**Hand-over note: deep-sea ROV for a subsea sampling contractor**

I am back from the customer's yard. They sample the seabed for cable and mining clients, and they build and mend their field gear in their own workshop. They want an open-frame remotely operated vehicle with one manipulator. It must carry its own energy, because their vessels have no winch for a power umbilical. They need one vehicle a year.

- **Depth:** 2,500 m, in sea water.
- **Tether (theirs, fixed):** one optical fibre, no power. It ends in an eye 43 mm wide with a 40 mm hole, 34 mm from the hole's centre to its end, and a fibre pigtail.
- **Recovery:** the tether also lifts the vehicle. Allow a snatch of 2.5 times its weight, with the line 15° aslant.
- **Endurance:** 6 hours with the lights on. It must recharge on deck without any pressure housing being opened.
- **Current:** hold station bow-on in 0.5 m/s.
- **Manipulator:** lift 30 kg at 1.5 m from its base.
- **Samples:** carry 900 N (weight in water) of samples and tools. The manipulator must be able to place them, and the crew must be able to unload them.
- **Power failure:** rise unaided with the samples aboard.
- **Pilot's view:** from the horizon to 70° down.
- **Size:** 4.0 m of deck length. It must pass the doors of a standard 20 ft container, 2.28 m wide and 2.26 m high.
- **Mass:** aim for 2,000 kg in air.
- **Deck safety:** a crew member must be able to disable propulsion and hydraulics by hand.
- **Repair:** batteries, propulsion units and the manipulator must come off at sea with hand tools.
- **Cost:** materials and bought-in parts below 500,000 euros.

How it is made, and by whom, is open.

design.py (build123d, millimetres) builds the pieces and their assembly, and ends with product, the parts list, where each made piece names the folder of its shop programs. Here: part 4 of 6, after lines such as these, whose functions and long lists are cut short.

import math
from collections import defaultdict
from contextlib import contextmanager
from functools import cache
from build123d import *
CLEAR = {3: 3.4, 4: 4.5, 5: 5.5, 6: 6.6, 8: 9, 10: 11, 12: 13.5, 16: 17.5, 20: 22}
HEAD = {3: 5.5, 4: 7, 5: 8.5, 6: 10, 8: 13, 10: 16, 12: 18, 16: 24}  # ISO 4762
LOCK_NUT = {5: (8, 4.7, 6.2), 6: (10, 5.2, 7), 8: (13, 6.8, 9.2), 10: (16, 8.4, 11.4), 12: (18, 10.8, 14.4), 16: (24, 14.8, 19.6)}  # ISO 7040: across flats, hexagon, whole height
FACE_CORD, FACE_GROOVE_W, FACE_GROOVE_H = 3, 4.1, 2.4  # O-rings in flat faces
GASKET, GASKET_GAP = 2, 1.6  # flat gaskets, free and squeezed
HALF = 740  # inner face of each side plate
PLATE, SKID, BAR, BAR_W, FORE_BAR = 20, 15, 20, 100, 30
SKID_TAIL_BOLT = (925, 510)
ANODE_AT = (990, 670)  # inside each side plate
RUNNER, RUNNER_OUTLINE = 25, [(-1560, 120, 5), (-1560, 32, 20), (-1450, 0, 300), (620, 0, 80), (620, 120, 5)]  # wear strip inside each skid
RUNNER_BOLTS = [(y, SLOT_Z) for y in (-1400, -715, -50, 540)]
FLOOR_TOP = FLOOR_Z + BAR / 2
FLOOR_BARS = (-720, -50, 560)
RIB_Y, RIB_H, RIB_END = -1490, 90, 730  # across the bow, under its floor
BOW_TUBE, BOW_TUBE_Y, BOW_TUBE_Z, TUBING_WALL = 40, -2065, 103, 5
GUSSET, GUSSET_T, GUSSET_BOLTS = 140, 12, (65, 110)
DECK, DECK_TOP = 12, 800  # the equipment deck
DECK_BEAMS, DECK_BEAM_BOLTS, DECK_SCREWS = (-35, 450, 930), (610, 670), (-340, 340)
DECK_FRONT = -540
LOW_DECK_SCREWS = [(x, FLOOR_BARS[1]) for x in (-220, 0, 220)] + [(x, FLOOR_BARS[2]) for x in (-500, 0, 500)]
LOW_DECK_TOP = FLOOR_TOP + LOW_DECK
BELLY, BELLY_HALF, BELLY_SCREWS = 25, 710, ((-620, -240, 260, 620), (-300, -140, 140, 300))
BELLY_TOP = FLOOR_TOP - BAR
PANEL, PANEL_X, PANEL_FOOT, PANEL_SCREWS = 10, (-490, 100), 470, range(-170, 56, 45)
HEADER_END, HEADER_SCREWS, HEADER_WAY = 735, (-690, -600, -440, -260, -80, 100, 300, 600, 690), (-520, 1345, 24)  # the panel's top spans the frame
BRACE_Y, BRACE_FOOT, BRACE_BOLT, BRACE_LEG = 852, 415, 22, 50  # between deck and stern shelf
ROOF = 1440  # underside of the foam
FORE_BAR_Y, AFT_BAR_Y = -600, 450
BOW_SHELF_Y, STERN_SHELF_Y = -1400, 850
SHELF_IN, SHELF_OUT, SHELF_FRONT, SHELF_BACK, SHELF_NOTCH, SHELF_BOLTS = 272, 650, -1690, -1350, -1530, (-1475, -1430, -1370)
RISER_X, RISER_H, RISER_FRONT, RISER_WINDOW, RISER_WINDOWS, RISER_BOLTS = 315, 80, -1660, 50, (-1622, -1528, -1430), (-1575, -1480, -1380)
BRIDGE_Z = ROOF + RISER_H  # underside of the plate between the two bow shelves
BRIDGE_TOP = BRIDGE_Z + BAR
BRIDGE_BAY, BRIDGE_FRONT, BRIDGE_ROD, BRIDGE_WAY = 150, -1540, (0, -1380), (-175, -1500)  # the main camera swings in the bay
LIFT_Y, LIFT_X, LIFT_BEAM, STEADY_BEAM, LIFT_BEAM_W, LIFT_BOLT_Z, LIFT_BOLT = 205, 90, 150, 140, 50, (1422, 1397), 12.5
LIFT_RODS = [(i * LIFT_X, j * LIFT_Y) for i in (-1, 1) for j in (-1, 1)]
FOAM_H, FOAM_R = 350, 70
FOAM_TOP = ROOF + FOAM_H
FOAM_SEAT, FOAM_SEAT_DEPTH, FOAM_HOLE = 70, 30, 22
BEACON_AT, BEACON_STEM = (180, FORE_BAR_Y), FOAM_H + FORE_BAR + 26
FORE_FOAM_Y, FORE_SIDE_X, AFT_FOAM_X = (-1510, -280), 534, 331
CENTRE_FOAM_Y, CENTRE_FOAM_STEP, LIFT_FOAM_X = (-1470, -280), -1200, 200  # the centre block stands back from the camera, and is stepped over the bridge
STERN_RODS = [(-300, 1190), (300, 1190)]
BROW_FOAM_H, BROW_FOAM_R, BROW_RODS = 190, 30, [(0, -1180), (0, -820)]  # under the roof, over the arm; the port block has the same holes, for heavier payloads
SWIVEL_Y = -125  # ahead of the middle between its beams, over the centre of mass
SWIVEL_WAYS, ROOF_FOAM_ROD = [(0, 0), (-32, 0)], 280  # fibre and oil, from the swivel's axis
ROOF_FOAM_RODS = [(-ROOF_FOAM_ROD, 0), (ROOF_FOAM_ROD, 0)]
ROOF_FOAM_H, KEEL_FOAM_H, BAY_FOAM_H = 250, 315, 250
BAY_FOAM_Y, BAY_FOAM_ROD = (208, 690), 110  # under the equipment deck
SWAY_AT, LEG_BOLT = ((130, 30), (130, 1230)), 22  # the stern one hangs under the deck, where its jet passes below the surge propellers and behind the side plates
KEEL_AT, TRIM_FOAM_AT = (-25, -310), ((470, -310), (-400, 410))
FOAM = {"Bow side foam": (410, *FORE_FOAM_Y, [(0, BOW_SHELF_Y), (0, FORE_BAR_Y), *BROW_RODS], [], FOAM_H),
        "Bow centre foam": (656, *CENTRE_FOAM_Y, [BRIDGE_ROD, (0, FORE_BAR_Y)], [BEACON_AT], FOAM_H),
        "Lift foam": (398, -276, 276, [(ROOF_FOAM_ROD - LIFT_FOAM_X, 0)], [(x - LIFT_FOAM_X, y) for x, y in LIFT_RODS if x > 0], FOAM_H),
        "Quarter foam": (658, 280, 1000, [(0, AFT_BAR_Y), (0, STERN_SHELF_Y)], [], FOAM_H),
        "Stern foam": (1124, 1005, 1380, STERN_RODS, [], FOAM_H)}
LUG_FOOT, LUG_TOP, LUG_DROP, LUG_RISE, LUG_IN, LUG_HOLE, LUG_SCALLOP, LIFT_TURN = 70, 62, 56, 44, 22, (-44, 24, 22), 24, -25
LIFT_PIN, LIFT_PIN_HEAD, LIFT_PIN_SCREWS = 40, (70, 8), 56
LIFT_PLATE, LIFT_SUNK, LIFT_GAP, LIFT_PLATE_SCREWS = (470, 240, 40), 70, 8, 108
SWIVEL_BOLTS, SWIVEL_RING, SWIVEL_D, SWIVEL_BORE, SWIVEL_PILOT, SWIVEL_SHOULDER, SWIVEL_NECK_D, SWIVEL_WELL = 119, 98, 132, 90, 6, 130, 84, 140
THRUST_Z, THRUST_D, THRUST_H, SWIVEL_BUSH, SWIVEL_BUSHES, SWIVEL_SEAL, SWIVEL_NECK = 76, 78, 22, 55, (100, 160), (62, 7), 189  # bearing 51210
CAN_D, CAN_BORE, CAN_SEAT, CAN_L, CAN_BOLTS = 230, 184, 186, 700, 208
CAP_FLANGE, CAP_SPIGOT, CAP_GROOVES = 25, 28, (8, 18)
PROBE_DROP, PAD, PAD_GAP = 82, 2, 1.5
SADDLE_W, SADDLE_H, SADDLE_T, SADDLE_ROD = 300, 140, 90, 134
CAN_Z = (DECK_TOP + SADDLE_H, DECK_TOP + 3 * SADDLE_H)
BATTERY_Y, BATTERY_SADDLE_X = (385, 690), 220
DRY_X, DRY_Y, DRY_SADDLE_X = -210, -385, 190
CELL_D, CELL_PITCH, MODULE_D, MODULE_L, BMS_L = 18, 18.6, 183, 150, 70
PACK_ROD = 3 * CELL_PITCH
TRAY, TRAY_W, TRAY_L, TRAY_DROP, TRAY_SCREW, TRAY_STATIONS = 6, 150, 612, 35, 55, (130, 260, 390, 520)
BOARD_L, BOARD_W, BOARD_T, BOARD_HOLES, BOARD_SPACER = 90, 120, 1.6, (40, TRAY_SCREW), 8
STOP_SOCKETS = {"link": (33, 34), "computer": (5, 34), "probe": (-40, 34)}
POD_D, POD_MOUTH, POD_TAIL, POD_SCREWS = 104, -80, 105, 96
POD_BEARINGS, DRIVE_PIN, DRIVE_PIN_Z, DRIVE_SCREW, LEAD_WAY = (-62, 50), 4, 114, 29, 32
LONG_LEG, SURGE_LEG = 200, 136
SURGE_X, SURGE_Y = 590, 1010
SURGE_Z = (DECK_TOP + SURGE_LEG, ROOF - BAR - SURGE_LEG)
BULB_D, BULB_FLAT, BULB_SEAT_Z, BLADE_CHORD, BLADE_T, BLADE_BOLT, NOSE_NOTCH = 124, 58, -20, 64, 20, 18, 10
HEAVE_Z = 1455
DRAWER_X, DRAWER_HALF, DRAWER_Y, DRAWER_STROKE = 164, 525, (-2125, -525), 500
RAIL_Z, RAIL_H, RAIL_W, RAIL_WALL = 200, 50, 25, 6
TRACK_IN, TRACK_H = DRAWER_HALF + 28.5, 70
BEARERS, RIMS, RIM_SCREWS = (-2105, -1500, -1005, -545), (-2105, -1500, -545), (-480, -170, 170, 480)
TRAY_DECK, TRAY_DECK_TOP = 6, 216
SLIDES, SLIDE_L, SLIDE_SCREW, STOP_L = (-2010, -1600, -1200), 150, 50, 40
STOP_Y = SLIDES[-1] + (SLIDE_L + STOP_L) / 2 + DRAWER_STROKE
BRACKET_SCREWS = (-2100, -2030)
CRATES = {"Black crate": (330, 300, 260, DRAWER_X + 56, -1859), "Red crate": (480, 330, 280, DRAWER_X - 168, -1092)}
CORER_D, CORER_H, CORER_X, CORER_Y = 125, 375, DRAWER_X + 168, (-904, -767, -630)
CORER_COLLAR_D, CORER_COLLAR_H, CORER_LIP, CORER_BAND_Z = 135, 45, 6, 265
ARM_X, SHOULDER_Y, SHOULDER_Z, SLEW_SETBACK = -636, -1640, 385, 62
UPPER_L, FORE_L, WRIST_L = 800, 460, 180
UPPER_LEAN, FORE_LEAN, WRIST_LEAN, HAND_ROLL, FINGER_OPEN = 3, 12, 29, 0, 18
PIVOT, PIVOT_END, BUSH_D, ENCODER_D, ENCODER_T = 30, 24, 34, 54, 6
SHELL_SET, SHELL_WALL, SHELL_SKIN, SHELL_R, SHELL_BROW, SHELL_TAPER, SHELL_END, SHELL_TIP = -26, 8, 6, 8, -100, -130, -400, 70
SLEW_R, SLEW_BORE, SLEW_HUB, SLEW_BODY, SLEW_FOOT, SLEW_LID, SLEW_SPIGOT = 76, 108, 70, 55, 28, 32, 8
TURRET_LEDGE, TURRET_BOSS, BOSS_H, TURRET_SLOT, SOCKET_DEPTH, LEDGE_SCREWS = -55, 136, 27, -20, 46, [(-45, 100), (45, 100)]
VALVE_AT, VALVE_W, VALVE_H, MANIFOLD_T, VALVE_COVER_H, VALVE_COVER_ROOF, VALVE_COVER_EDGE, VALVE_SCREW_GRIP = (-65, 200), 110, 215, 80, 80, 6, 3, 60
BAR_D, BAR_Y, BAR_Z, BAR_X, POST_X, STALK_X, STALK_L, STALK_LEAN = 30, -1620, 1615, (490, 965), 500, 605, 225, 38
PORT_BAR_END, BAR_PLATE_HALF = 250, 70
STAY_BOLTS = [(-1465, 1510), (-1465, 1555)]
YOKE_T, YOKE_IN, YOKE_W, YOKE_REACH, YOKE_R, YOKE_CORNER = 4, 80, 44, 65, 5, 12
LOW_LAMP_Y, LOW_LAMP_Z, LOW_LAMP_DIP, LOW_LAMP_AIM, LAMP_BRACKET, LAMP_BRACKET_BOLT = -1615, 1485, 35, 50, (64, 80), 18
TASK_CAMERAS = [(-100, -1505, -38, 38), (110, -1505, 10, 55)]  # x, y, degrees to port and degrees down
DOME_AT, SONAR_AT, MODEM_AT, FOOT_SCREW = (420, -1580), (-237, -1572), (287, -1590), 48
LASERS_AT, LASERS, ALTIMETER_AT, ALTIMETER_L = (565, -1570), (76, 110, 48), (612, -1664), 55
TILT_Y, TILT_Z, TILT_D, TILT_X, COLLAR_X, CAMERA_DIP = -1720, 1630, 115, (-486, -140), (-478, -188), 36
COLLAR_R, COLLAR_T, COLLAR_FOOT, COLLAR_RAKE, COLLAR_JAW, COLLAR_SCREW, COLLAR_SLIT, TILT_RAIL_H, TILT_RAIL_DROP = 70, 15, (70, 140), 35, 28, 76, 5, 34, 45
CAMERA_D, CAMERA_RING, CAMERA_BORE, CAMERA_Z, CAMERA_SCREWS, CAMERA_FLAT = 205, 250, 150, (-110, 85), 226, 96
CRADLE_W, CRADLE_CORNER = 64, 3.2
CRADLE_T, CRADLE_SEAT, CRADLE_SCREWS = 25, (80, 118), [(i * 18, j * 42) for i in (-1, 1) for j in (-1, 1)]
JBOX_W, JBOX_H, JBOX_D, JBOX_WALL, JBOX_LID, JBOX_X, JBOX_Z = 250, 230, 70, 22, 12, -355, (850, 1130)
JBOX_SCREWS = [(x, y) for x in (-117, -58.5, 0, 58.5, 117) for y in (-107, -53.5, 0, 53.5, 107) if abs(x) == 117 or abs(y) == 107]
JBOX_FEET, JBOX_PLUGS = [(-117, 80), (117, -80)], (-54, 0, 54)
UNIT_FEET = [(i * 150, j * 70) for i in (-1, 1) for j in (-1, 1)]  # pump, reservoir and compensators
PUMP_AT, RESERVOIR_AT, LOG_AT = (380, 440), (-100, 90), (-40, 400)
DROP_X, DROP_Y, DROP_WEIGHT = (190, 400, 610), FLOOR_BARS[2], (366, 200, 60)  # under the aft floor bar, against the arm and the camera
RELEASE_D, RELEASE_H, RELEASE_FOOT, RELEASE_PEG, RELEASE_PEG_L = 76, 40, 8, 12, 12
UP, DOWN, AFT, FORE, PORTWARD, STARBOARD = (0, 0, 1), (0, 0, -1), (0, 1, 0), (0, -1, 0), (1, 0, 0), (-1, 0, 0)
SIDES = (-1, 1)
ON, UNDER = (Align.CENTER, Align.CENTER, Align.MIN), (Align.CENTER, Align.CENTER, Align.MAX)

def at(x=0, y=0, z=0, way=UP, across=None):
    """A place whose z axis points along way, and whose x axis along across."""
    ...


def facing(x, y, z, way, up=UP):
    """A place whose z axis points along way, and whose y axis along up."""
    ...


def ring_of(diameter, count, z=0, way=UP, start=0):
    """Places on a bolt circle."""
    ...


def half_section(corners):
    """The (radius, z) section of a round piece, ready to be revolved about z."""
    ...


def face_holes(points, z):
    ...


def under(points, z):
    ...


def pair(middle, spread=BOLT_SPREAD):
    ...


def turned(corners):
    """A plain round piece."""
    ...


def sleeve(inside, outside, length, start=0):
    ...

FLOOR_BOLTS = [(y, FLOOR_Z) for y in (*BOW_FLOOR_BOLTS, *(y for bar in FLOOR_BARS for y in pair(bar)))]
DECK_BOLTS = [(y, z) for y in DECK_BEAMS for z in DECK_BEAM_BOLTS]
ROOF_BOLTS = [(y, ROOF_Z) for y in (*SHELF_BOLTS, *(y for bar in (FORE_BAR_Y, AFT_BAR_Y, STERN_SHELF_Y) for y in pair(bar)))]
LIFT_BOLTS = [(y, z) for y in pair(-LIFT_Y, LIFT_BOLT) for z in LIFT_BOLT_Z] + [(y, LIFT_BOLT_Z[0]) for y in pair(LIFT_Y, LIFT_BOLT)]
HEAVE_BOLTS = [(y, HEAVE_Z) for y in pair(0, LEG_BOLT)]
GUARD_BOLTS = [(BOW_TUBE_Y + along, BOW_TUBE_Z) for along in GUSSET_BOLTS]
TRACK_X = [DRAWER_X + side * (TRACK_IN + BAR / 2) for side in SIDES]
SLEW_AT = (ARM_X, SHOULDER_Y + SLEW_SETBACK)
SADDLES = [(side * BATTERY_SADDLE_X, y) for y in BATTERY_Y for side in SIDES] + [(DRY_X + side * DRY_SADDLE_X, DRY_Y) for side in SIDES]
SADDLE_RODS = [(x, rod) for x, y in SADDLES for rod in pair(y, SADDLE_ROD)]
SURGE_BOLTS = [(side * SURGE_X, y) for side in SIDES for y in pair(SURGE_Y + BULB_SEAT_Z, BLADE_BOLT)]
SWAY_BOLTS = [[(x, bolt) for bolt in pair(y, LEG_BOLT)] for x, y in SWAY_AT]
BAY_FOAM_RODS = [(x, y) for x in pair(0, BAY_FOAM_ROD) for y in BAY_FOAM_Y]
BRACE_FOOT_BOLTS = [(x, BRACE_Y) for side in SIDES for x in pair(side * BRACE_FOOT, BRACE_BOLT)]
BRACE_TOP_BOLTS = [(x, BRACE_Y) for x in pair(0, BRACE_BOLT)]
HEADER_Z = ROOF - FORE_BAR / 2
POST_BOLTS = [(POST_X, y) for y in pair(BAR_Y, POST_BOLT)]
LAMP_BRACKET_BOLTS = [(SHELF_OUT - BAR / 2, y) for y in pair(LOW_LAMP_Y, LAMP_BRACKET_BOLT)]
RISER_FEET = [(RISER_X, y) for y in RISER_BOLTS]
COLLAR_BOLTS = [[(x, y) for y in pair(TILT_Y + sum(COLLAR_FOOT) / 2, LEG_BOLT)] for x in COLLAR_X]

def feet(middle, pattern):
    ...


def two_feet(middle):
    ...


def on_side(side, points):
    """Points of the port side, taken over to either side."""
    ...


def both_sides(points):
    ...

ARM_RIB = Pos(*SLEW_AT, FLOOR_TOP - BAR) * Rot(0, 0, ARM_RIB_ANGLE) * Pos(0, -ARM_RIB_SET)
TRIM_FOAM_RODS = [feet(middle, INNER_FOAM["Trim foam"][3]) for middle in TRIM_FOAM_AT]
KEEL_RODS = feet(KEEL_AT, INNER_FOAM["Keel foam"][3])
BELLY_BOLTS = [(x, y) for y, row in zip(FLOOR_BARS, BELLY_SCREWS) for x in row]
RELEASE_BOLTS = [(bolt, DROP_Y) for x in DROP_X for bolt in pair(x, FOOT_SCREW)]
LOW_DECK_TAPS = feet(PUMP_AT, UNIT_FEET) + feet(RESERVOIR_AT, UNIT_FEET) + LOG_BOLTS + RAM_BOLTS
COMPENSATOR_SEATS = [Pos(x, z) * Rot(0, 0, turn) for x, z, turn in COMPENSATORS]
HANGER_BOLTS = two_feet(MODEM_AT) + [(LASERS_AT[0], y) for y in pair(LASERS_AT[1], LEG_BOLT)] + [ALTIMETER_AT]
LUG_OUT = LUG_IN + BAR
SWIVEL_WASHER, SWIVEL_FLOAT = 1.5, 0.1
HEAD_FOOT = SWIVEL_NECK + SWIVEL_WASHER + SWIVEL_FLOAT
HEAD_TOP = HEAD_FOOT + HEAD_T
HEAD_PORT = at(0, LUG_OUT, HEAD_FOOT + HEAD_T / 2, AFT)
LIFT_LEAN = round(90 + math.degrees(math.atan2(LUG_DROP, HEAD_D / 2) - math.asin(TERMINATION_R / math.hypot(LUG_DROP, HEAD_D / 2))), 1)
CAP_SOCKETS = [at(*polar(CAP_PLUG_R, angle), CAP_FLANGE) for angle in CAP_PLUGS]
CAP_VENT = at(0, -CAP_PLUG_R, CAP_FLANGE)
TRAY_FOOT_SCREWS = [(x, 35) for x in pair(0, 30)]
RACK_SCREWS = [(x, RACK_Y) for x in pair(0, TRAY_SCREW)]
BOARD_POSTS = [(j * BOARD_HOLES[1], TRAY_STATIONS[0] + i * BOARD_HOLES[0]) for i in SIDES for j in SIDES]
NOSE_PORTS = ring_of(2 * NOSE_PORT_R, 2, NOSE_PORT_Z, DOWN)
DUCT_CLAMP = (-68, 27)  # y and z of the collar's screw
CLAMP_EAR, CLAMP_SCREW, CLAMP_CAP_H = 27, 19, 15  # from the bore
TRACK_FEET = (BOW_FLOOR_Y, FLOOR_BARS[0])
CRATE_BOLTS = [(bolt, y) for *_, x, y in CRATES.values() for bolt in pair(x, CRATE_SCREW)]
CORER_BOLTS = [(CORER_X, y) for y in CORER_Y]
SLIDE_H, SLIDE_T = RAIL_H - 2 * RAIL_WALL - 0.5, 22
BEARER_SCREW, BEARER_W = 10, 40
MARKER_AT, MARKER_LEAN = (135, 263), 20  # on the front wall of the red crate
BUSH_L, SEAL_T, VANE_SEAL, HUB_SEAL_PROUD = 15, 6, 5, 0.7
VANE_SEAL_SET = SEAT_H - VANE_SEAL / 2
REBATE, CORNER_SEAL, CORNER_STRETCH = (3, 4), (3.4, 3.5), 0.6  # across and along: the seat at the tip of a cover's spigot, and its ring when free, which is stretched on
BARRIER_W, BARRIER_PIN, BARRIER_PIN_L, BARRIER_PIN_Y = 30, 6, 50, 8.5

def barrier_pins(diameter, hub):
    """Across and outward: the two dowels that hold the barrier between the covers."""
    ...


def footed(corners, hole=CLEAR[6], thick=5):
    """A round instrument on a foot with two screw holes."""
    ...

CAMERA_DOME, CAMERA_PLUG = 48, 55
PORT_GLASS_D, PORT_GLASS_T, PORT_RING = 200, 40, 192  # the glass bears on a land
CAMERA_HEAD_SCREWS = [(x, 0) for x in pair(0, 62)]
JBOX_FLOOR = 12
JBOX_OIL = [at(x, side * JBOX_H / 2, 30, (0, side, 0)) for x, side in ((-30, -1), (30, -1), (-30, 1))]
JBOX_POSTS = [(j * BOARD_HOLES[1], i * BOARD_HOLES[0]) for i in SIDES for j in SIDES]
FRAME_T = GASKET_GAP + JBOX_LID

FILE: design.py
def make_ballast_release():
    """A holding magnet with a peg in its face"""
    return footed([(0, 0), (RELEASE_D / 2, 0), (RELEASE_D / 2, RELEASE_H, -1), (RELEASE_PEG / 2, RELEASE_H), (RELEASE_PEG / 2, RELEASE_H + RELEASE_PEG_L, -2), (0, RELEASE_H + RELEASE_PEG_L)], thick=RELEASE_FOOT)


def make_anode():
    return turned([(CLEAR[10] / 2, 0), (32, 0), (28, 18, 5), (CLEAR[10] / 2, 18)])


# ================================================================ standard parts
@cache
def screw(standard, d, length):
    with BuildPart() as part:
        shank = [(0, -length), (d / 2, -length, -min(0.6, 0.12 * d))]
        if standard == "ISO4762":
            top, head = d, [(d / 2, 0), (HEAD[d] / 2, 0), (HEAD[d] / 2, d, -0.1 * d)]
        elif standard == "ISO7380":
            top, head = 0.55 * d, [(d / 2, 0), (0.875 * d, 0), (0.875 * d, 0.15 * d), (0.65 * d, 0.42 * d), (0.38 * d, 0.55 * d)]
        else:
            top, head = 0, [(d / 2, -0.62 * d), (1.12 * d, 0)]
        revolve(half_section(shank + head + [(0, top)]), Axis.Z)
        with BuildSketch(Plane.XY.offset(top)):
            RegularPolygon(0.4 * d if standard == "ISO4762" else 0.3 * d, 6, major_radius=False)
        extrude(amount=-0.4 * d, mode=Mode.SUBTRACT)
    return part.part


@cache
def nut(d, flats, hexagon, height=None):
    """With a height, it has the collar of a nylon insert."""
    with BuildPart() as part:
        with BuildSketch():
            RegularPolygon(flats / 2, 6, major_radius=False)
            Circle(d / 2, mode=Mode.SUBTRACT)
        extrude(amount=hexagon)
        if height:
            revolve(half_section([(d / 2, hexagon), (0.47 * flats, hexagon), (0.4 * flats, height), (d / 2, height)]), Axis.Z)
    return part.part


def lock_nut(d):
    return nut(d, *LOCK_NUT[d])


def rod(d, length, start=0):
    with BuildPart() as part:
        with Locations((0, 0, start)):
            Cylinder(d / 2, length, align=ON)
    return part.part


def lip_seal(shaft, seat, width):
    """Its lip is drawn free: the shaft spreads it by an eighth of the seal's section."""
    r, lip = shaft / 2 + 0.1, shaft / 2 - (seat - shaft) / 16
    return turned([(r, 0), (seat / 2 + 0.04, 0), (seat / 2 + 0.04, width), (r, width), (lip, 0.6 * width), (lip, 0.4 * width)])


def wrapped_bush(shaft, seat, length):
    return sleeve(shaft, seat + 0.04, length)


def o_ring(inside, cord):
    with BuildPart() as part:
        Torus((inside + cord) / 2, cord / 2)
    return part.part


# ================================================================ where everything sits, and the order in which it goes in
places, bodies, joins, joints, drives, loops, order = defaultdict(list), {"frame": []}, [], [], [], [], []
open_steps, open_body = [order], ["frame"]
SCREW_STANDARDS = {"Cap screw": "ISO4762", "Button screw": "ISO7380", "Countersunk screw": "ISO10642"}


def direction(place, local=UP):
    return [round(v, 6) for v in (place * Pos(*local)).position - place.position]


def point(place, x=0, y=0, z=0):
    return [round(v, 3) for v in (place * Pos(x, y, z)).position]


def note(piece, place, body=None):
    places[piece].append(place)
    bodies.setdefault(body or open_body[-1], []).append(name := f"{piece}-{len(places[piece])}")
    return name


def way_in(way, travel, then=None):
    """One straight move, or with then a second one further out."""
    return {"path": [[round(travel * v, 3) for v in way], list(then)]} if then else {"from": list(way), "travel": travel}


def fit(piece, spots, way=None, travel=60, out=UP, to=None, by=None, then=None):
    """Puts copies at the spots. Each comes from way, or else from its own direction out; by joins it to the copy to."""
    names, batches = [], defaultdict(list)
    for spot in spots if isinstance(spots, list) else [spots]:
        names.append(note(piece, spot))
        batches[tuple(way or direction(spot, out))].append(names[-1])
        if by:
            joins.append([names[-1], to, by])
    open_steps[-1] += [{"put": batch, **way_in(source, travel, then)} for source, batch in batches.items()]
    return names if isinstance(spots, list) else names[0]


def fit_unit(parts, way, travel=60):
    """The parts (piece, place, body) of one bought unit go in together."""
    names = [note(*part) for part in parts]
    open_steps[-1].append({"put": names, **way_in(way, travel)})
    return names


def screws(size, spots, kind="Cap screw", travel=None, then=None):
    return fit(f"{kind} {size}", list(spots), travel=travel or int(size.split("x")[1]) + 2, then=then)


def nuts(d, spots, travel=30, then=None):
    return fit(f"Nut M{d}", list(spots), travel=travel, then=then)


def on(base, spots):
    return [base * spot for spot in spots]


@contextmanager
def group(name, way, travel, then=None):
    """What is built on the bench first, and then brought in as one."""
    open_steps.append([])
    yield
    steps = open_steps.pop()
    open_steps[-1] += [{"group": name, "steps": steps}, {"put": ["@" + name], **way_in(way, travel, then)}]


@contextmanager
def moving(body):
    open_body.append(body)
    yield
    open_body.pop()


def joint(name, kind, parent, child, place, axis, **more):
    joints.append({"name": name, "type": kind, "on": parent, "moves": child, "at": point(place), "axis": direction(place, axis), **more})


def drive(name, fixed, turning, rated, peak, speed):
    drives.append({"joint": name, "by": [fixed, turning], "rated": rated, "peak": peak, "speed": speed, "brake": False})


def through_sides(points, face=HALF + PLATE):
    """Screw places on the outside of both side plates."""
    return [at(side * face, y, z, (side, 0, 0)) for side in SIDES for y, z in points]


def build_base():
    fit("Side plate", at(-HALF - PLATE, way=PORTWARD))
    with group("bow floor", PORTWARD, 60):  # TIG fillet welds
        floor = fit("Bow floor", at(z=FLOOR_TOP - BAR))
        rib = fit("Floor rib", at(0, RIB_Y + BAR / 2, FLOOR_TOP - BAR, FORE), DOWN, to=floor, by="weld")
        joins.append([fit("Arm rib", ARM_RIB, DOWN, 100, to=floor, by="weld"), rib, "weld"])
    fit("Track bar", at(0, FLOOR_BARS[0], FLOOR_TOP - BAR), PORTWARD)
    fit("Waisted bar", at(0, FLOOR_BARS[1], FLOOR_TOP - BAR), PORTWARD)
    fit("Floor bar", at(0, FLOOR_BARS[2], FLOOR_TOP - BAR), PORTWARD)
    fit("Side plate", at(HALF, way=PORTWARD))
    fit("Skid", at(-HALF - PLATE - SKID, way=PORTWARD), STARBOARD)
    with group("bow guard", PORTWARD, 60):
        tube = fit("Bow tube", at(0, BOW_TUBE_Y, BOW_TUBE_Z, PORTWARD))
        for side in SIDES:  # TIG fillet welds
            fit("Bow gusset", facing(side * (HALF + PLATE), BOW_TUBE_Y + BOW_TUBE / 2, BOW_TUBE_Z + side * GUSSET_T / 2, (0, 0, -side), AFT), AFT, to=tube, by="weld")
    fit("Skid", at(HALF + PLATE, way=PORTWARD))
    screws("M10x50", through_sides(FLOOR_BOLTS, HALF + PLATE + SKID))
    screws("M8x25", through_sides(GUARD_BOLTS, HALF + PLATE + SKID))
    fit("Runner", [at(side * (HALF + PLATE - RUNNER / 2) - RUNNER / 2, way=PORTWARD) for side in SIDES], DOWN, 130)
    screws("M8x55", through_sides(RUNNER_BOLTS, HALF + PLATE + SKID))
    inside = [spot * at(way=DOWN) for spot in through_sides(RUNNER_BOLTS, HALF + PLATE - RUNNER)]
    fit("Washer M8", inside, travel=30)
    nuts(8, [spot * Pos(0, 0, 1.6) for spot in inside])
    screws("M10x35", through_sides([SKID_TAIL_BOLT], HALF + PLATE + SKID))
    anodes = [at(side * HALF, *ANODE_AT, (-side, 0, 0)) for side in SIDES]
    fit("Anode", anodes)
    screws("M10x35", [anode * Pos(0, 0, 18) for anode in anodes])


def tie_foam(spots, top, bottom, rod, travel):
    """Rods through blocks whose upper face lies at top, with a broad washer and a nut at each end."""
    fit(rod, face_holes(spots, top - 8), travel=travel)
    ends = face_holes(spots, top - FOAM_SEAT_DEPTH) + under(spots, bottom)
    fit("Foam washer", ends)
    nuts(12, [end * Pos(0, 0, 5) for end in ends])


def build_belly():
    with group("belly", DOWN, 700):
        fit("Belly plate", at(z=BELLY_TOP - BELLY))
        for tier in range(2):
            fit("Keel foam", at(*KEEL_AT, BELLY_TOP + tier * KEEL_FOAM_H))
        fit("Trim foam", at(*TRIM_FOAM_AT[0], BELLY_TOP))
        tie_foam(KEEL_RODS, BELLY_TOP + 2 * KEEL_FOAM_H, BELLY_TOP - BELLY, "Keel rod", 700)
        tie_foam(TRIM_FOAM_RODS[0], BELLY_TOP + FOAM_H, BELLY_TOP - BELLY, "Foam rod", 420)
    fit("Washer M8", under(BELLY_BOLTS, BELLY_TOP - BELLY), travel=30)
    screws("M8x40", under(BELLY_BOLTS, BELLY_TOP - BELLY - 1.6))


def build_lower_bay():
    fit("Lower deck", at(z=FLOOR_TOP), travel=1600)
    screws("M8x25", face_holes(LOW_DECK_SCREWS, LOW_DECK_TOP), "Countersunk screw")
    for piece, middle in (("Pump unit", PUMP_AT), ("Oil reservoir", RESERVOIR_AT), ("Doppler log", LOG_AT)):
        fit(piece, at(*middle, LOW_DECK_TOP), travel=1600)
    fit("Trim foam", at(*TRIM_FOAM_AT[1], LOW_DECK_TOP), travel=1600)
    tie_foam(TRIM_FOAM_RODS[1], LOW_DECK_TOP + FOAM_H, FLOOR_TOP, "Foam rod", 1600)
    ram = fit_unit([("Drawer ram", at(DRAWER_X, 0, RAIL_Z)), ("Drawer ram rod", at(DRAWER_X, DRAWER_Y[1], RAIL_Z, AFT), "drawer")], UP, 1600)
    fit("Washer M8", face_holes(LOW_DECK_TAPS, LOW_DECK_TOP + 10), travel=20)
    screws("M8x20", face_holes(LOW_DECK_TAPS, LOW_DECK_TOP + 10 + 1.6))
    drive("drawer", *ram, 1800, 2000, 100)  # rod side; its relief valve opens at 70 bar


def build_ballast():
    floor = FLOOR_TOP - BAR
    releases = fit("Ballast release", [at(x, DROP_Y, floor, DOWN, AFT) for x in DROP_X], travel=160)
    screws("M6x20", under(RELEASE_BOLTS, floor - RELEASE_FOOT))
    for release, x in zip(releases, DROP_X):
        fit("Drop weight", at(x, DROP_Y, floor - RELEASE_H, across=AFT), DOWN, 120, to=release, by="magnet")


def build_drawer():
    for side, x in zip(SIDES, TRACK_X):
        with group(f"track {side + 2}", UP, 100):
            fit("Drawer track", at(x - BAR / 2, way=PORTWARD))
            blocks = [at(DRAWER_X + side * TRACK_IN, y, RAIL_Z, (-side, 0, 0)) for y in SLIDES]
            fit("Slide block", blocks)
            screws("M6x25", [block * Pos(along, 0, SLIDE_T - 10) for block in blocks for along in pair(0, SLIDE_SCREW)])
    screws("M8x35", under([(x, y) for x in TRACK_X for y in TRACK_FEET], FLOOR_TOP - BAR))
    fit("Track bracket", at(TRACK_X[0] - BAR / 2 - 8, way=PORTWARD), STARBOARD)
    screws("M6x20", [at(TRACK_X[0] - BAR / 2 - 8, y, FLOOR_TOP + 16, STARBOARD) for y in BRACKET_SCREWS])
    rails = [at(DRAWER_X + side * DRAWER_HALF, 0, RAIL_Z, (side, 0, 0)) for side in SIDES]
    with moving("drawer"):
        with group("drawer", FORE, 1650):
            fit("Drawer rail", rails[0])
            fit("Drawer bearer", [at(DRAWER_X, y, RAIL_Z) for y in BEARERS], PORTWARD)
            fit("Drawer rail", rails[1])
            screws("M6x20", [rail * Pos(y, 0, RAIL_WALL) for rail in rails for bearer in BEARERS for y in pair(bearer, BEARER_SCREW)], "Countersunk screw")
            fit("Drawer deck", at(DRAWER_X, 0, TRAY_DECK_TOP - TRAY_DECK))
            fit("Drawer rim", [at(DRAWER_X, y, TRAY_DECK_TOP) for y in RIMS])
            screws("M6x30", face_holes([(DRAWER_X + x, y) for x in RIM_SCREWS for y in RIMS], TRAY_DECK_TOP + 10), "Countersunk screw")
            for name, (*_, x, y) in CRATES.items():
                fit(name, at(x, y, TRAY_DECK_TOP))
            screws("M6x12", face_holes(CRATE_BOLTS, TRAY_DECK_TOP + 6), "Button screw")
            _, depth, _, x, y = CRATES["Red crate"]
            marker = at(x + MARKER_AT[0], y - depth / 2, TRAY_DECK_TOP + MARKER_AT[1], FORE) * Rot(0, 0, MARKER_LEAN)
            fit("Marker", marker)
            screws("M5x20", [marker * Pos(0, 0, 3)])
            nuts(5, [marker * at(z=-10, way=DOWN)])
            for x, y in CORER_BOLTS:
                foot = fit("Corer foot", at(x, y, TRAY_DECK_TOP))
                fit("Washer M6", at(x, y, TRAY_DECK_TOP + 10), travel=30)
                screws("M6x20", [at(x, y, TRAY_DECK_TOP + 10 + 1.6)])
                standing = at(x, y, TRAY_DECK_TOP + 6, across=AFT)
                tube = fit("Corer tube", standing, to=foot, by="glue")  # solvent cement
                fit("Corer band", standing * Pos(0, 0, CORER_BAND_Z), travel=130, to=tube, by="clamp")
                fit("Corer collar", standing * Pos(0, 0, CORER_H), to=tube, by="glue")
        fit("Drawer stop", [rail * Pos(STOP_Y, 0, RAIL_WALL) for rail in rails], AFT, 120)
        screws("M6x20", [rail * at(STOP_Y, way=DOWN) for rail in rails])
    joint("drawer", "slide", "frame", "drawer", at(DRAWER_X, DRAWER_Y[0], RAIL_Z), FORE, range=[0, DRAWER_STROKE])


def build_board(piece, base, posts):
    fit("Board spacer", on(base, face_holes(posts, 0)), travel=20)
    middle = [sum(v) / len(posts) for v in zip(*posts)]
    fit(piece, base * Pos(*middle, BOARD_SPACER))
    screws("M3x16", on(base, face_holes(posts, BOARD_SPACER + BOARD_T)))


CAPS, TRAY_TOPS = {}, {}
# what the dry housings hold: length, height and cooling fins of each unit
CONTROL_UNITS = {"Stop board": (BOARD_L, BOARD_SPACER + BOARD_T, 0), "Computer": (110, 60, 8), "Network switch": (110, 45, 0), "Fibre gyro": (90, 75, 0)}
POWER_UNITS = {"Contactor block": (110, 80, 0), "Converter 24 V": (115, 55, 8), "Converter 12 V": (80, 35, 8), "Pump drive": (110, 50, 5)}
TRAY_UNITS = CONTROL_UNITS | POWER_UNITS


POWER, SIGNAL, LINK, PUMP = "Connector", "Signal connector", "Link connector", "Pump connector"
HOUSING_PLUGS = {"control housing": ((SIGNAL, "Fibre penetrator", SIGNAL, LINK), ("Red signal connector",) * 4),
                 "power housing": ((POWER, POWER, POWER, LINK), ("Red connector", "Red connector", PUMP, "Red connector"))}


def build_housing(name, can, units=None):
    """A battery, or with units a dry housing that has connectors at both ends.

    A dry housing's tray hangs on its port cap: with the saddles slackened and the housing slid 130 to starboard, it draws out inside the frame.
    The starboard cap meets the tray by a blind-mate plug, so either cap comes off with no lead to undo.
    """
    CAPS[name] = [can * at(z=side * CAN_L / 2, way=(0, 0, side), across=(side, 0, 0)) for side in SIDES]
    with group(name, UP, 900):
        fit("Housing tube", can)
        for front, (end, plugs) in enumerate(zip(CAPS[name], HOUSING_PLUGS.get(name, ((), (POWER,) * 4)))):
            loaded = bool(front) != bool(units)
            with group(f"{name} cap {front + 1}", direction(end), CAN_L if loaded else 60):
                cap = fit("Pump cap" if PUMP in plugs else "Connector cap" if plugs else "Blind cap", end)
                fit("Housing O-ring", [end * Pos(0, 0, -z) for z in CAP_GROOVES], out=DOWN, travel=30)
                fit("Relief valve", end * CAP_VENT)
                for piece, socket in zip(plugs, CAP_SOCKETS):
                    fit(piece, end * socket)
                if loaded and units:
                    build_tray(end * at(0, -TRAY_DROP, -CAP_SPIGOT, AFT), units)
                    fit("Leak probe", end * at(0, -PROBE_DROP, -CAP_SPIGOT, DOWN), travel=30, to=cap, by="glue")
                elif loaded:
                    build_pack(end * at(z=-CAP_SPIGOT, way=DOWN))
                elif units:
                    inside = end * at(z=-CAP_SPIGOT, way=DOWN, across=STARBOARD)
                    fit("Rack plug", inside)
                    screws("M8x16", [inside * Pos(x, 0, 5) for x in pair(0, PACK_ROD)], travel=25)
            screws("M8x50", on(end, ring_of(CAN_BOLTS, 4, CAP_FLANGE)))


def build_pack(inside):
    rods = [inside * Pos(x, 0, 0) for x in pair(0, PACK_ROD)]
    fit("Pack rod", [spot * Pos(0, 0, 533) for spot in rods], travel=20)
    fit("Battery manager", inside, travel=560)
    for k in range(3):
        fit("Battery module", inside * Pos(0, 0, BMS_L + k * MODULE_L), travel=560)
    nuts(8, [spot * Pos(0, 0, BMS_L + 3 * MODULE_L) for spot in rods])


def build_tray(tray, units):
    fit("Tray foot", tray, out=AFT)
    screws("M8x16", [tray * at(x, 5, TRAY_DROP, AFT) for x in pair(0, PACK_ROD)])
    fit("Electronics tray", tray * Pos(0, 0, -TRAY), out=DOWN)
    screws("M6x12", on(tray, face_holes(TRAY_FOOT_SCREWS, 5)))
    fit("Rack socket", tray)
    screws("M4x10", on(tray, face_holes(RACK_SCREWS, 4)))
    for (unit, (_, height, _)), y in zip(units.items(), TRAY_STATIONS):
        TRAY_TOPS[unit] = tray * Pos(0, y, height)
        if unit == "Stop board":
            TRAY_TOPS[unit] *= Pos(0, STOP_SOCKETS["link"][1], 0)
            build_board(unit, tray, BOARD_POSTS)
        else:
            fit(unit, tray * Pos(0, y, 0))
            shoe = tray * at(0, y, TRAY_DROP, FORE)
            fit("Gap pad", shoe, out=FORE, to=fit("Tray shoe", shoe, out=FORE), by="glue")
            screws("M4x20", [tray * Pos(x, y, 4) for x in pair(0, TRAY_SCREW)])


def build_clamp(leg, cap, diameter, place, work):
    """Closes a split clamp, whose leg already stands, on the work."""
    joins.append([leg, work, "clamp"])
    fit(cap, place * Pos(0, 0, -BAR / 2), out=AFT, to=work, by="clamp")
    screws("M6x25", [place * at(side * (diameter / 2 + CLAMP_SCREW), CLAMP_CAP_H, 0, AFT) for side in SIDES])


THRUSTERS = {}
POD_BLEED = ("starboard heave", 1)  # the last and highest port of the pods' oil line


def build_thruster(name, place, ducted, way, travel):
    THRUSTERS[name] = place
    ahead, outers = direction(place, DOWN), []
    with group(name + " thruster", way, travel):
        case = fit("Pod" if ducted else "Surge pod", place)
        stator = fit("Thruster stator", place, ahead, 120, to=case, by="glue")
        fit("Propeller seal", place * Pos(0, 0, POD_TAIL - 7), to=case, by="press")
        with group(name + " rotor", ahead, 240), moving(name):
            shaft = fit("Propeller shaft", place)
            rotor = fit("Thruster rotor", place, ahead, 100, to=shaft, by="glue")
            for z, source in zip(POD_BEARINGS, (ahead, direction(place))):
                inner, outer = fit_unit([("Thruster bearing inner", place * Pos(0, 0, z)), ("Thruster bearing outer", place * Pos(0, 0, z), "frame")], source, 110)
                joins.append([inner, shaft, "press"])
                outers.append(outer)
        fit("Bearing plate", place, ahead, to=outers[0], by="press")
        fit("Thruster drive", place * at(z=-68, way=DOWN))
        screws("M3x12", on(place, ring_of(2 * DRIVE_SCREW, 2, -72, DOWN)))
        with group(name + " nose", ahead, 40):
            fit("Pod nose", place)
            fit("Pod O-ring", place * Pos(0, 0, -74.5), travel=15)
            fit(POWER, place * at(z=-128, way=DOWN))
            for k, port in enumerate(on(place, NOSE_PORTS)):
                fit("Port plug" if (name, k) == POD_BLEED else "Hose fitting", port, travel=30)
        screws("M4x16", on(place, ring_of(POD_SCREWS, 4, POD_MOUTH - 8, DOWN, 45)))
        if ducted:
            build_clamp(fit("Long strut", place * Pos(0, 0, -BAR / 2), out=FORE), "Strut cap", POD_D, place, case)
            fit("Duct", place, travel=160, to=case, by="clamp")
            screws("M6x35", [place * at(12, *DUCT_CLAMP, PORTWARD)])
            nuts(6, [place * at(-12, *DUCT_CLAMP, STARBOARD)])
        with moving(name):
            fit("Drive pin", place * at(-15, 0, DRIVE_PIN_Z, PORTWARD), travel=32, to=shaft, by="press")
            fit("Propeller", place, travel=90)
            fit("Washer M8", place * Pos(0, 0, 160), travel=20)
            screws("M8x25", [place * Pos(0, 0, 160 + 1.6)])
    joint(name, "hinge", "frame", name, place, UP)
    drive(name, stator, rotor, 8, 11, 5400)  # at 8 N m: 320 N of thrust in a duct, 240 N open

def build_surge(level, z, up, way, travel):
    """A pair of open pods on their blades; up leads from the plate to the pod."""
    for side, word in zip(SIDES, ("starboard", "port")):
        place = facing(side * SURGE_X, SURGE_Y, z, AFT, up)
        fit("Surge strut", place * at(0, -SURGE_LEG, BULB_SEAT_Z, AFT, UP), way, travel)
        build_thruster(f"{level} {word} surge", place, False, way, travel)
    screws("M6x100", [at(x, y, z - up[2] * (SURGE_LEG + DECK), (0, 0, -up[2])) for x, y in SURGE_BOLTS])


def build_equipment_bay():
    fit("Deck beam", [at(0, y + BAR / 2, 0, FORE) for y in DECK_BEAMS], UP, 1100)
    screws("M10x35", through_sides(DECK_BOLTS))
    with group("equipment deck", UP, 900):
        fit("Equipment deck", at(z=DECK_TOP - DECK))
        fit("Bay foam", [at(0, y, DECK_TOP - DECK, DOWN) for y in BAY_FOAM_Y])
        fit("Bay rod", face_holes(BAY_FOAM_RODS, DECK_TOP + 22), travel=290)
        ends = face_holes(BAY_FOAM_RODS, DECK_TOP) + under(BAY_FOAM_RODS, DECK_TOP - DECK - BAY_FOAM_H + FOAM_SEAT_DEPTH)
        fit("Foam washer", ends)
        nuts(12, [end * Pos(0, 0, 5) for end in ends])
    screws("M8x25", face_holes([(x, y) for x in DECK_SCREWS for y in DECK_BEAMS], DECK_TOP))
    for z, tier, name, units in zip(CAN_Z, ("lower", "upper"), ("control housing", "power housing"), (CONTROL_UNITS, POWER_UNITS)):
        fit("Saddle", [facing(x, y, z, PORTWARD) for x, y in SADDLES], UP, 900)
        build_housing(name, facing(DRY_X, DRY_Y, z, STARBOARD), units)
        build_housing(f"{tier} fore battery", facing(0, BATTERY_Y[0], z, PORTWARD))
        build_housing(f"{tier} aft battery", facing(0, BATTERY_Y[1], z, STARBOARD if tier == "lower" else PORTWARD))
        fit("Saddle", [facing(x, y, z, PORTWARD, DOWN) for x, y in SADDLES], UP, 900)
    top = CAN_Z[1] + SADDLE_H
    fit("Saddle rod", face_holes(SADDLE_RODS, top + 18), travel=620)
    fit("Washer M12", face_holes(SADDLE_RODS, top), travel=30)
    nuts(12, face_holes(SADDLE_RODS, top + 2.5))
    build_surge("lower", SURGE_Z[0], UP, UP, 800)
    for side, word in zip(SIDES, ("starboard", "port")):
        build_thruster(f"{word} heave", facing(side * (HALF - LONG_LEG), 0, HEAVE_Z, DOWN, (-side, 0, 0)), True, UP, 400)
    build_thruster("midships sway", facing(*SWAY_AT[0], DECK_TOP + LONG_LEG, STARBOARD), True, UP, 850)
    screws("M8x30", under(SWAY_BOLTS[0], DECK_TOP - DECK), travel=280)
    build_thruster("stern sway", facing(*SWAY_AT[1], DECK_TOP - DECK - LONG_LEG, STARBOARD, DOWN), True, AFT, 300)
    screws("M8x30", face_holes(SWAY_BOLTS[1], DECK_TOP))
    screws("M8x35", through_sides(HEAVE_BOLTS))
    fit("Stern brace", at(0, BRACE_Y + BAR / 2, 0, FORE), UP, 700)
    screws("M10x35", under(BRACE_FOOT_BOLTS, DECK_TOP - DECK))


PANEL_FACE = at(0, DECK_FRONT - PANEL, 0, FORE)
JBOXES = [PANEL_FACE * Pos(JBOX_X, z) for z in JBOX_Z]
JBOX_SOCKETS = [at(side * JBOX_W / 2, y, 36, (side, 0, 0)) for side in SIDES for y in JBOX_PLUGS]
JBOX_CONNECTORS = (("Valve connector", SIGNAL, POWER, "Shorting plug", SIGNAL, SIGNAL), (SIGNAL, POWER, SIGNAL, SIGNAL, SIGNAL, SIGNAL))


def build_bow_panel():
    with group("bow panel", FORE, 20, then=(0, 0, 1200)):
        fit("Bow panel", PANEL_FACE * Pos(0, 0, -PANEL))
        for k, box in enumerate(JBOXES):
            fit("Junction box", box)
            screws("M6x20", on(box, under(JBOX_FEET, -PANEL)))
            if k == 0:
                build_board("Valve board", box * Pos(0, 0, JBOX_FLOOR), JBOX_POSTS)
            else:
                fit("Load switch", box * Pos(0, 0, JBOX_FLOOR), travel=80)
                screws("M3x10", on(box, face_holes(JBOX_POSTS, JBOX_FLOOR + 4)))
            for piece, socket in zip(JBOX_CONNECTORS[k], JBOX_SOCKETS):
                fit(piece, box * socket)
            for n, port in enumerate(on(box, JBOX_OIL)):
                fit("Port plug" if k == n == 1 else "Hose fitting", port, travel=15)
            fit("Junction gasket", box * Pos(0, 0, JBOX_D))
            fit("Junction lid", box * Pos(0, 0, JBOX_D + GASKET_GAP))
            fit("Lid frame", box * Pos(0, 0, JBOX_D))
            screws("M5x25", on(box, face_holes(JBOX_SCREWS, JBOX_D + FRAME_T)))
        for seat in on(PANEL_FACE, COMPENSATOR_SEATS):
            fit("Compensator", seat)
            screws("M8x20", on(seat, face_holes(UNIT_FEET, 10)))
    screws("M6x20", on(PANEL_FACE, face_holes([(x, DECK_TOP - DECK / 2) for x in PANEL_SCREWS], 0)))


def build_roof():
    fit("Fore roof bar", at(0, FORE_BAR_Y, ROOF - FORE_BAR), travel=260)
    screws("M10x30", on(PANEL_FACE, under([(x, HEADER_Z) for x in HEADER_SCREWS], -PANEL)))
    fit("Aft roof bar", at(0, AFT_BAR_Y, ROOF - BAR), travel=260)
    with group("bow shelves", UP, 260):
        fit("Bow shelf", at(z=ROOF - BAR))
        fit("Bow riser", at(-RISER_X - BAR / 2, 0, ROOF, PORTWARD), UP)
        screws("M10x35", under(on_side(-1, RISER_FEET), ROOF - BAR))
        with group("port bow shelf", UP, 60):
            fit("Port bow shelf", at(z=ROOF - BAR))
            fit("Bow riser", at(RISER_X - BAR / 2, 0, ROOF, PORTWARD), UP)
            screws("M10x35", under(RISER_FEET, ROOF - BAR))
            for piece, spot in (("Optical modem", MODEM_AT), ("Laser scaler", LASERS_AT), ("Altimeter", ALTIMETER_AT)):
                fit(piece, at(*spot, ROOF - BAR, DOWN))
            screws("M6x30", face_holes(HANGER_BOLTS, ROOF))
        fit("Bow bridge", at(z=BRIDGE_Z))
        screws("M10x40", face_holes(both_sides(RISER_FEET), BRIDGE_TOP), "Countersunk screw")
    fit("Stern shelf", at(z=ROOF - BAR), travel=260)
    screws("M10x40", face_holes(BRACE_TOP_BOLTS, ROOF), "Countersunk screw")
    fit("Lift beam", at(0, -LIFT_Y, ROOF - LIFT_BEAM), travel=400)
    fit("Steady beam", at(0, LIFT_Y, ROOF - STEADY_BEAM), travel=350)
    screws("M10x35", through_sides(ROOF_BOLTS))
    screws("M12x40", through_sides(LIFT_BOLTS))
    build_surge("upper", SURGE_Z[1], DOWN, AFT, 600)


SWIVEL = at(y=SWIVEL_Y, z=FOAM_TOP - LIFT_SUNK - SWIVEL_SHOULDER)
SWIVEL_OIL = SWIVEL * at(*SWIVEL_WAYS[1], -BAR, DOWN)
LIFT_HEAD = SWIVEL * Rot(0, 0, LIFT_TURN)
LIFT_EYE = LIFT_HEAD * Pos(0, 0, HEAD_TOP + LUG_DROP)


def build_foam():
    fit("Quarter foam", [at(x, 0, ROOF) for x in pair(0, AFT_FOAM_X)], travel=360)
    rods = [spot for x in pair(0, AFT_FOAM_X) for spot in feet((x, 0), FOAM["Quarter foam"][3])]
    fit("Stern foam", at(z=ROOF), travel=360)
    tie_foam(STERN_RODS, FOAM_TOP, ROOF - BAR, "Foam rod", 410)
    with group("starboard bow foam", UP, 570):
        fit("Brow side foam", at(-FORE_SIDE_X, 0, ROOF, DOWN, STARBOARD))
        fit("Bow side foam", at(-FORE_SIDE_X, 0, ROOF))
        tie_foam(feet((-FORE_SIDE_X, 0), BROW_RODS), FOAM_TOP, ROOF - BROW_FOAM_H + FOAM_SEAT_DEPTH, "Brow rod", 560)
    fit("Bow side foam", at(FORE_SIDE_X, 0, ROOF), travel=360)
    fit("Bow centre foam", at(z=ROOF), travel=360)
    tie_foam([BRIDGE_ROD], FOAM_TOP, BRIDGE_Z, "Bridge rod", 310)
    rods += both_sides([(FORE_SIDE_X, BOW_SHELF_Y), (FORE_SIDE_X, FORE_BAR_Y)]) + [(0, FORE_BAR_Y)]
    with group("midships foam", UP, 620):
        fit("Roof foam", at(z=ROOF, way=DOWN))
        for side, piece in zip(SIDES, ("Starboard lift foam", "Lift foam")):
            fit(piece, at(side * LIFT_FOAM_X, 0, ROOF, across=(side, 0, 0)))
        tie_foam(ROOF_FOAM_RODS, FOAM_TOP, ROOF - ROOF_FOAM_H, "Roof rod", 640)
    fit("Foam rod", face_holes(rods, FOAM_TOP - 8), travel=410)
    nuts(12, under([(x, y) for x, y in rods if y > 0], ROOF - BAR), then=(0, 1300, 0))
    nuts(12, under([(x, y) for x, y in rods if y == BOW_SHELF_Y], ROOF - BAR), travel=160, then=(0, -1300, 0))
    nuts(12, under([(x, y) for x, y in rods if y == FORE_BAR_Y], ROOF - FORE_BAR), travel=160, then=(0, -1300, 0))
    fit("Foam washer", face_holes(rods, FOAM_TOP - FOAM_SEAT_DEPTH))
    nuts(12, face_holes(rods, FOAM_TOP - FOAM_SEAT_DEPTH + 5))
    fit("Beacon", at(*BEACON_AT, FOAM_TOP), travel=410)
    fit("Beacon nut", under([BEACON_AT], ROOF - FORE_BAR), travel=160, then=(0, -1300, 0))


def build_lifting_point():
    top = FOAM_TOP - LIFT_SUNK + LIFT_PLATE[2]
    with group("swivel", UP, 260):
        build_swivel()
    fit("Lift rod", face_holes(LIFT_RODS, top + 25), travel=540)
    nuts(16, face_holes(LIFT_RODS, top))
    nuts(16, [at(x, y, ROOF - (LIFT_BEAM if y < 0 else STEADY_BEAM), DOWN) for x, y in LIFT_RODS], travel=40, then=(900, 0, 0))
    joint("swivel", "hinge", "frame", "swivel", SWIVEL, UP)
    joint("lift pin", "hinge", "swivel", "termination", LIFT_EYE, AFT, range=[-LIFT_LEAN, LIFT_LEAN], holds_by="load")  # the tether's pull stands it up


def build_swivel():
    body = fit("Swivel body", SWIVEL)
    for z, source in zip(SWIVEL_BUSHES, (DOWN, UP)):
        fit("Swivel bush", SWIVEL * Pos(0, 0, z), source, 130, to=body, by="press")
    fit("Swivel seal", SWIVEL * Pos(0, 0, SWIVEL_NECK - SWIVEL_SEAL[1]), to=body, by="press")
    plate = SWIVEL * at(z=SWIVEL_SHOULDER, across=AFT)
    fit("Lift plate", plate, travel=70)
    screws("M8x55", on(plate, ring_of(LIFT_PLATE_SCREWS, 6, LIFT_PLATE[2])), "Countersunk screw")
    with moving("swivel"):
        fit("Swivel washer", SWIVEL * Pos(0, 0, HEAD_FOOT - SWIVEL_WASHER))
        with group("swivel head", UP, 160):
            spindle = fit("Swivel spindle", LIFT_HEAD)
            fit("Lift lug", [LIFT_EYE * at(0, y, 0, FORE) for y in (-LUG_IN, LUG_OUT)], UP, to=spindle, by="weld")  # TIG, welded right through under argon, then bored in line
            fit("Fibre penetrator", LIFT_HEAD * HEAD_PORT)
    washer, _ = fit_unit([("Thrust bearing shaft washer", SWIVEL * Pos(0, 0, THRUST_Z), "swivel"), ("Thrust bearing seat", SWIVEL * Pos(0, 0, THRUST_Z))], DOWN, 110)
    joins.append([washer, spindle, "glue"])
    with moving("swivel"):
        fit("Spindle nut", SWIVEL * Pos(0, 0, THRUST_Z), DOWN, 90)  # set to 0.1 of end float, then locked
    fit("Swivel O-ring", SWIVEL * Pos(0, 0, FACE_GROOVE_H - FACE_CORD / 2), out=DOWN, travel=15)
    with group("swivel foot", DOWN, 70):
        fit("Swivel foot", SWIVEL)
        fit("Hose fitting", SWIVEL_OIL, travel=20)
        fit_unit([("Rotary joint", SWIVEL * Pos(0, 0, SWIVEL_PILOT)), ("Rotary joint rotor", LIFT_HEAD * Pos(0, 0, SWIVEL_PILOT), "swivel")], UP)
    screws("M6x30", on(SWIVEL, ring_of(SWIVEL_BOLTS, 6, -BAR, DOWN)))
    with moving("termination"):
        fit("Tether termination", LIFT_EYE, travel=90)
    with moving("swivel"):
        pin = LIFT_EYE * at(0, LUG_OUT, 0, AFT)
        fit("Lift pin", pin, travel=90)
        screws("M6x20", on(pin, ring_of(LIFT_PIN_SCREWS, 2, LIFT_PIN_HEAD[1])))


LAMPS, TASK_VIEWS = [], []
TILT = at(0, TILT_Y, TILT_Z)
CAMERA = TILT * Rot(CAMERA_DIP, 0, 0) * at(way=FORE)


def build_yoked(piece, window, yoke, aim, travel=None):
    """A lamp or camera, turned by aim from the line of its yoke; the two pivot screws clamp it."""
    unit = yoke * Pos(0, 0, YOKE_REACH) * Rot(aim, 0, 0)
    fit("Yoke", yoke)
    screws("M8x16", [yoke * Pos(0, 0, YOKE_T)], "Button screw", travel)
    fit_unit([(piece, unit), (window, unit)], direction(unit), 120)
    screws("M6x12", [unit * at(side * (YOKE_IN / 2 + YOKE_T), way=(side, 0, 0)) for side in SIDES])
    return unit


def build_light_bar(side, post, piece, start):
    outboard = (side, 0, 0)
    fit("Lamp bracket", at(side * (SHELF_OUT - BAR / 2) - BAR / 2, LOW_LAMP_Y, ROOF, PORTWARD), UP)
    screws("M8x35", under(on_side(side, LAMP_BRACKET_BOLTS), ROOF - BAR))
    LAMPS.append(build_yoked("Lamp", "Lamp window", at(side * SHELF_OUT, LOW_LAMP_Y, LOW_LAMP_Z) * Rot(LOW_LAMP_DIP, 0, 0) * facing(0, 0, 0, outboard, AFT), LOW_LAMP_AIM))
    clamp = facing(side * POST_X, BAR_Y, BAR_Z, PORTWARD)
    leg = fit(post, clamp * Pos(0, 0, -BAR / 2), UP)
    screws("M8x35", under(on_side(side, POST_BOLTS), ROOF - BAR))
    stalk = at(side * STALK_X, BAR_Y, BAR_Z) * Rot(STALK_LEAN, 0, 0)
    with group(f"light bar {side + 2}", UP, 100):
        bar = fit(piece, at(side * start, BAR_Y, BAR_Z, outboard))
        fit("Lamp stalk", stalk * facing(0, side * SKID / 2, 0, (0, -side, 0)), direction(stalk), to=bar, by="weld")  # TIG fillet weld
    build_clamp(leg, "Bar cap", BAR_D, clamp, bar)
    fit("Bar stay", at(side * (HALF + PLATE + 4) - 4, way=PORTWARD), outboard, 230)
    screws("M8x20", [at(side * (HALF + PLATE + 8), y, z, outboard) for y, z in STAY_BOLTS])
    LAMPS.append(build_yoked("Lamp", "Lamp window", stalk * Pos(0, 0, STALK_L), 115 - STALK_LEAN))
    LAMPS.append(build_yoked("Lamp", "Lamp window", at(side * BAR_X[1], BAR_Y, BAR_Z) * Rot(30, 0, 0) * facing(0, 0, 0, outboard, AFT), 65))


def build_tilt_unit():
    output = facing(TILT_X[1], TILT_Y, TILT_Z, PORTWARD, direction(CAMERA))
    with group("camera and tilt drive", FORE, 300):
        with moving("camera"):
            build_camera()
        case, shaft = fit_unit([("Tilt drive", output), ("Tilt output", output, "camera")], STARBOARD)
        with moving("camera"):
            screws("M6x75", [CRADLE * at(CRADLE_W / 2, 0, CRADLE_T / 2, PORTWARD)])
            nuts(6, [CRADLE * at(-CRADLE_W / 2, 0, CRADLE_T / 2, STARBOARD)])
        for piece, x in zip(("Inner tilt collar", "Tilt collar"), reversed(COLLAR_X)):
            fit(piece, facing(x - COLLAR_T / 2, TILT_Y, TILT_Z, PORTWARD), STARBOARD, 350, to=case, by="clamp")
            screws("M6x40", [at(x, TILT_Y - COLLAR_JAW, TILT_Z - COLLAR_SCREW, FORE)])
        rail = at(sum(COLLAR_X) / 2, TILT_Y - COLLAR_R, TILT_Z - TILT_RAIL_DROP, FORE)
        fit("Tilt rail", rail)
        screws("M6x16", [rail * Pos(x - sum(COLLAR_X) / 2, 0, 6) for x in COLLAR_X])
    screws("M8x35", under(COLLAR_BOLTS[0], ROOF - BAR) + under(COLLAR_BOLTS[1], BRIDGE_Z), travel=140)
    joint("camera tilt", "hinge", "frame", "camera", TILT, PORTWARD, range=[-10 - CAMERA_DIP, 80 - CAMERA_DIP])
    drive("camera tilt", case, shaft, 60, 100, 20)


def build_bow():
    fit_unit([("Sonar", at(*SONAR_AT, BRIDGE_TOP)), ("Sonar head", at(*SONAR_AT, BRIDGE_TOP))], UP, 300)
    screws("M6x16", face_holes(two_feet(SONAR_AT), BRIDGE_TOP + 5))
    build_light_bar(-1, "Bar post", "Light bar", BAR_X[0])
    build_light_bar(1, "Bar plate", "Port light bar", PORT_BAR_END)
    build_tilt_unit()
    for x, y, pan, dip in TASK_CAMERAS:
        TASK_VIEWS.append(build_yoked("Task camera", "Task camera port", at(x, y, BRIDGE_Z) * Rot(0, 0, pan) * at(way=DOWN), dip - 90, 320))
    fit("Panoramic camera", under(both_sides([DOME_AT]), ROOF - BAR))
    screws("M6x16", under(both_sides(two_feet(DOME_AT)), ROOF - BAR - 5), travel=320)


CRADLE = CAMERA * facing(-CAMERA_FLAT, 0, 0, STARBOARD)
CAMERA_REAR = CAMERA * at(z=CAMERA_Z[0], way=DOWN, across=STARBOARD)


def build_camera():
    front = CAMERA * Pos(0, 0, CAMERA_Z[1])
    fit("Camera barrel", CAMERA)
    fit("Port O-ring", front * Pos(0, 0, FACE_CORD / 2), travel=15)
    fit("Port glass", front * Pos(0, 0, FACE_GROOVE_H))
    fit("Port gasket", front * Pos(0, 0, FACE_GROOVE_H + PORT_GLASS_T))
    hood = fit("Camera hood", front, travel=80)
    for spot in ring_of(CAMERA_SCREWS, 6, -20, DOWN, 30):
        screws("M6x30", [front * spot], then=direction(front, (spot.position.X, spot.position.Y, 0)))
    with group("camera back", direction(CAMERA_REAR), 220):
        back = fit("Camera back", CAMERA_REAR)
        fit("Camera O-ring", CAMERA_REAR * Pos(0, 0, -8), out=DOWN, travel=20)
        fit("Camera head", CAMERA_REAR * at(z=-16, way=DOWN))
        screws("M6x16", on(CAMERA_REAR, under(CAMERA_HEAD_SCREWS, -21)))
        fit("Elbow connector", CAMERA_REAR * Pos(0, CAMERA_PLUG, CAMERA_DOME))
    screws("M6x40", on(CAMERA_REAR, ring_of(CAMERA_SCREWS, 6, 24, start=30)))
    fit("Band clamp", front * Pos(0, 0, 20), travel=70, to=hood, by="clamp")
    fit("Band clamp", CAMERA_REAR * Pos(0, 0, 4), to=back, by="clamp")
    fit("Camera cradle", CRADLE)
    screws("M8x25", on(CRADLE, face_holes(CRADLE_SCREWS, CRADLE_T - 9)))


SLEW = at(*SLEW_AT, FLOOR_TOP + SLEW_FOOT + SLEW_BODY / 2)
SLEW_BLOCK = SLEW * at(way=AFT, across=UP)
TURRET = at(ARM_X, SHOULDER_Y, SHOULDER_Z)
UPPER = TURRET * Rot(UPPER_LEAN, 0, 0)
FOREARM = UPPER * Pos(0, 0, UPPER_L) * Rot(-UPPER_LEAN - FORE_LEAN, 0, 0)
WRIST_BASE = FOREARM * Pos(0, SHELL_SET, -FORE_L)
WRIST = WRIST_BASE * Rot(FORE_LEAN - WRIST_LEAN, 0, 0)
YAW = WRIST * Pos(0, 0, -WRIST_L) * Rot(0, 0, 90)
HAND = WRIST * Pos(0, 0, -WRIST_L) * Rot(0, 0, HAND_ROLL)
MANIFOLD = TURRET * facing(VALVE_AT[0] + MANIFOLD_T, VALVE_AT[1], TURRET_LEDGE + BAR + VALVE_H / 2, STARBOARD)
VALVE_LID = MANIFOLD * Pos(0, 0, MANIFOLD_T + GASKET_GAP)
CYLINDERS = {}


def build_encoder(face, housing, shaft, turning):
    """An absolute ring encoder in the recess below face; turning is the shaft's body."""
    seat = face * Pos(0, 0, -ENCODER_T)
    ring, magnet = fit_unit([("Encoder ring", seat), ("Encoder magnet", seat, turning)], direction(face), 40)
    joins.extend([[ring, housing, "glue"], [magnet, shaft, "glue"]])


def build_cover(name, piece, face, spigot, bush, seal, ring):
    with group(name, direction(face), 90):
        cover = fit(piece, face)
        fit(bush, face * Pos(0, 0, SEAL_T - spigot), out=DOWN, to=cover, by="press")
        fit(seal, face * Pos(0, 0, -spigot - HUB_SEAL_PROUD), out=DOWN, to=cover, by="press")
        fit(ring, face * Pos(0, 0, REBATE[1] - spigot), out=DOWN, travel=15)
    return cover


def build_barrier(name, size, frame, diameter, hub):
    """size names the pieces: Slew or Wrist."""
    with group(name + " barrier", direction(frame, PORTWARD), 60):
        wall = fit(f"{size} barrier", frame)
        fit("Barrier pin", [frame * at(-BARRIER_PIN_L / 2, y, z, PORTWARD) for y, z in barrier_pins(diameter, hub)], to=wall, by="press")
        fit(f"{size} hub cord", frame * at(0, 0, hub / 2 + VANE_SEAL_SET, PORTWARD), travel=45)
        fit(f"{size} vane seal", frame, travel=30)
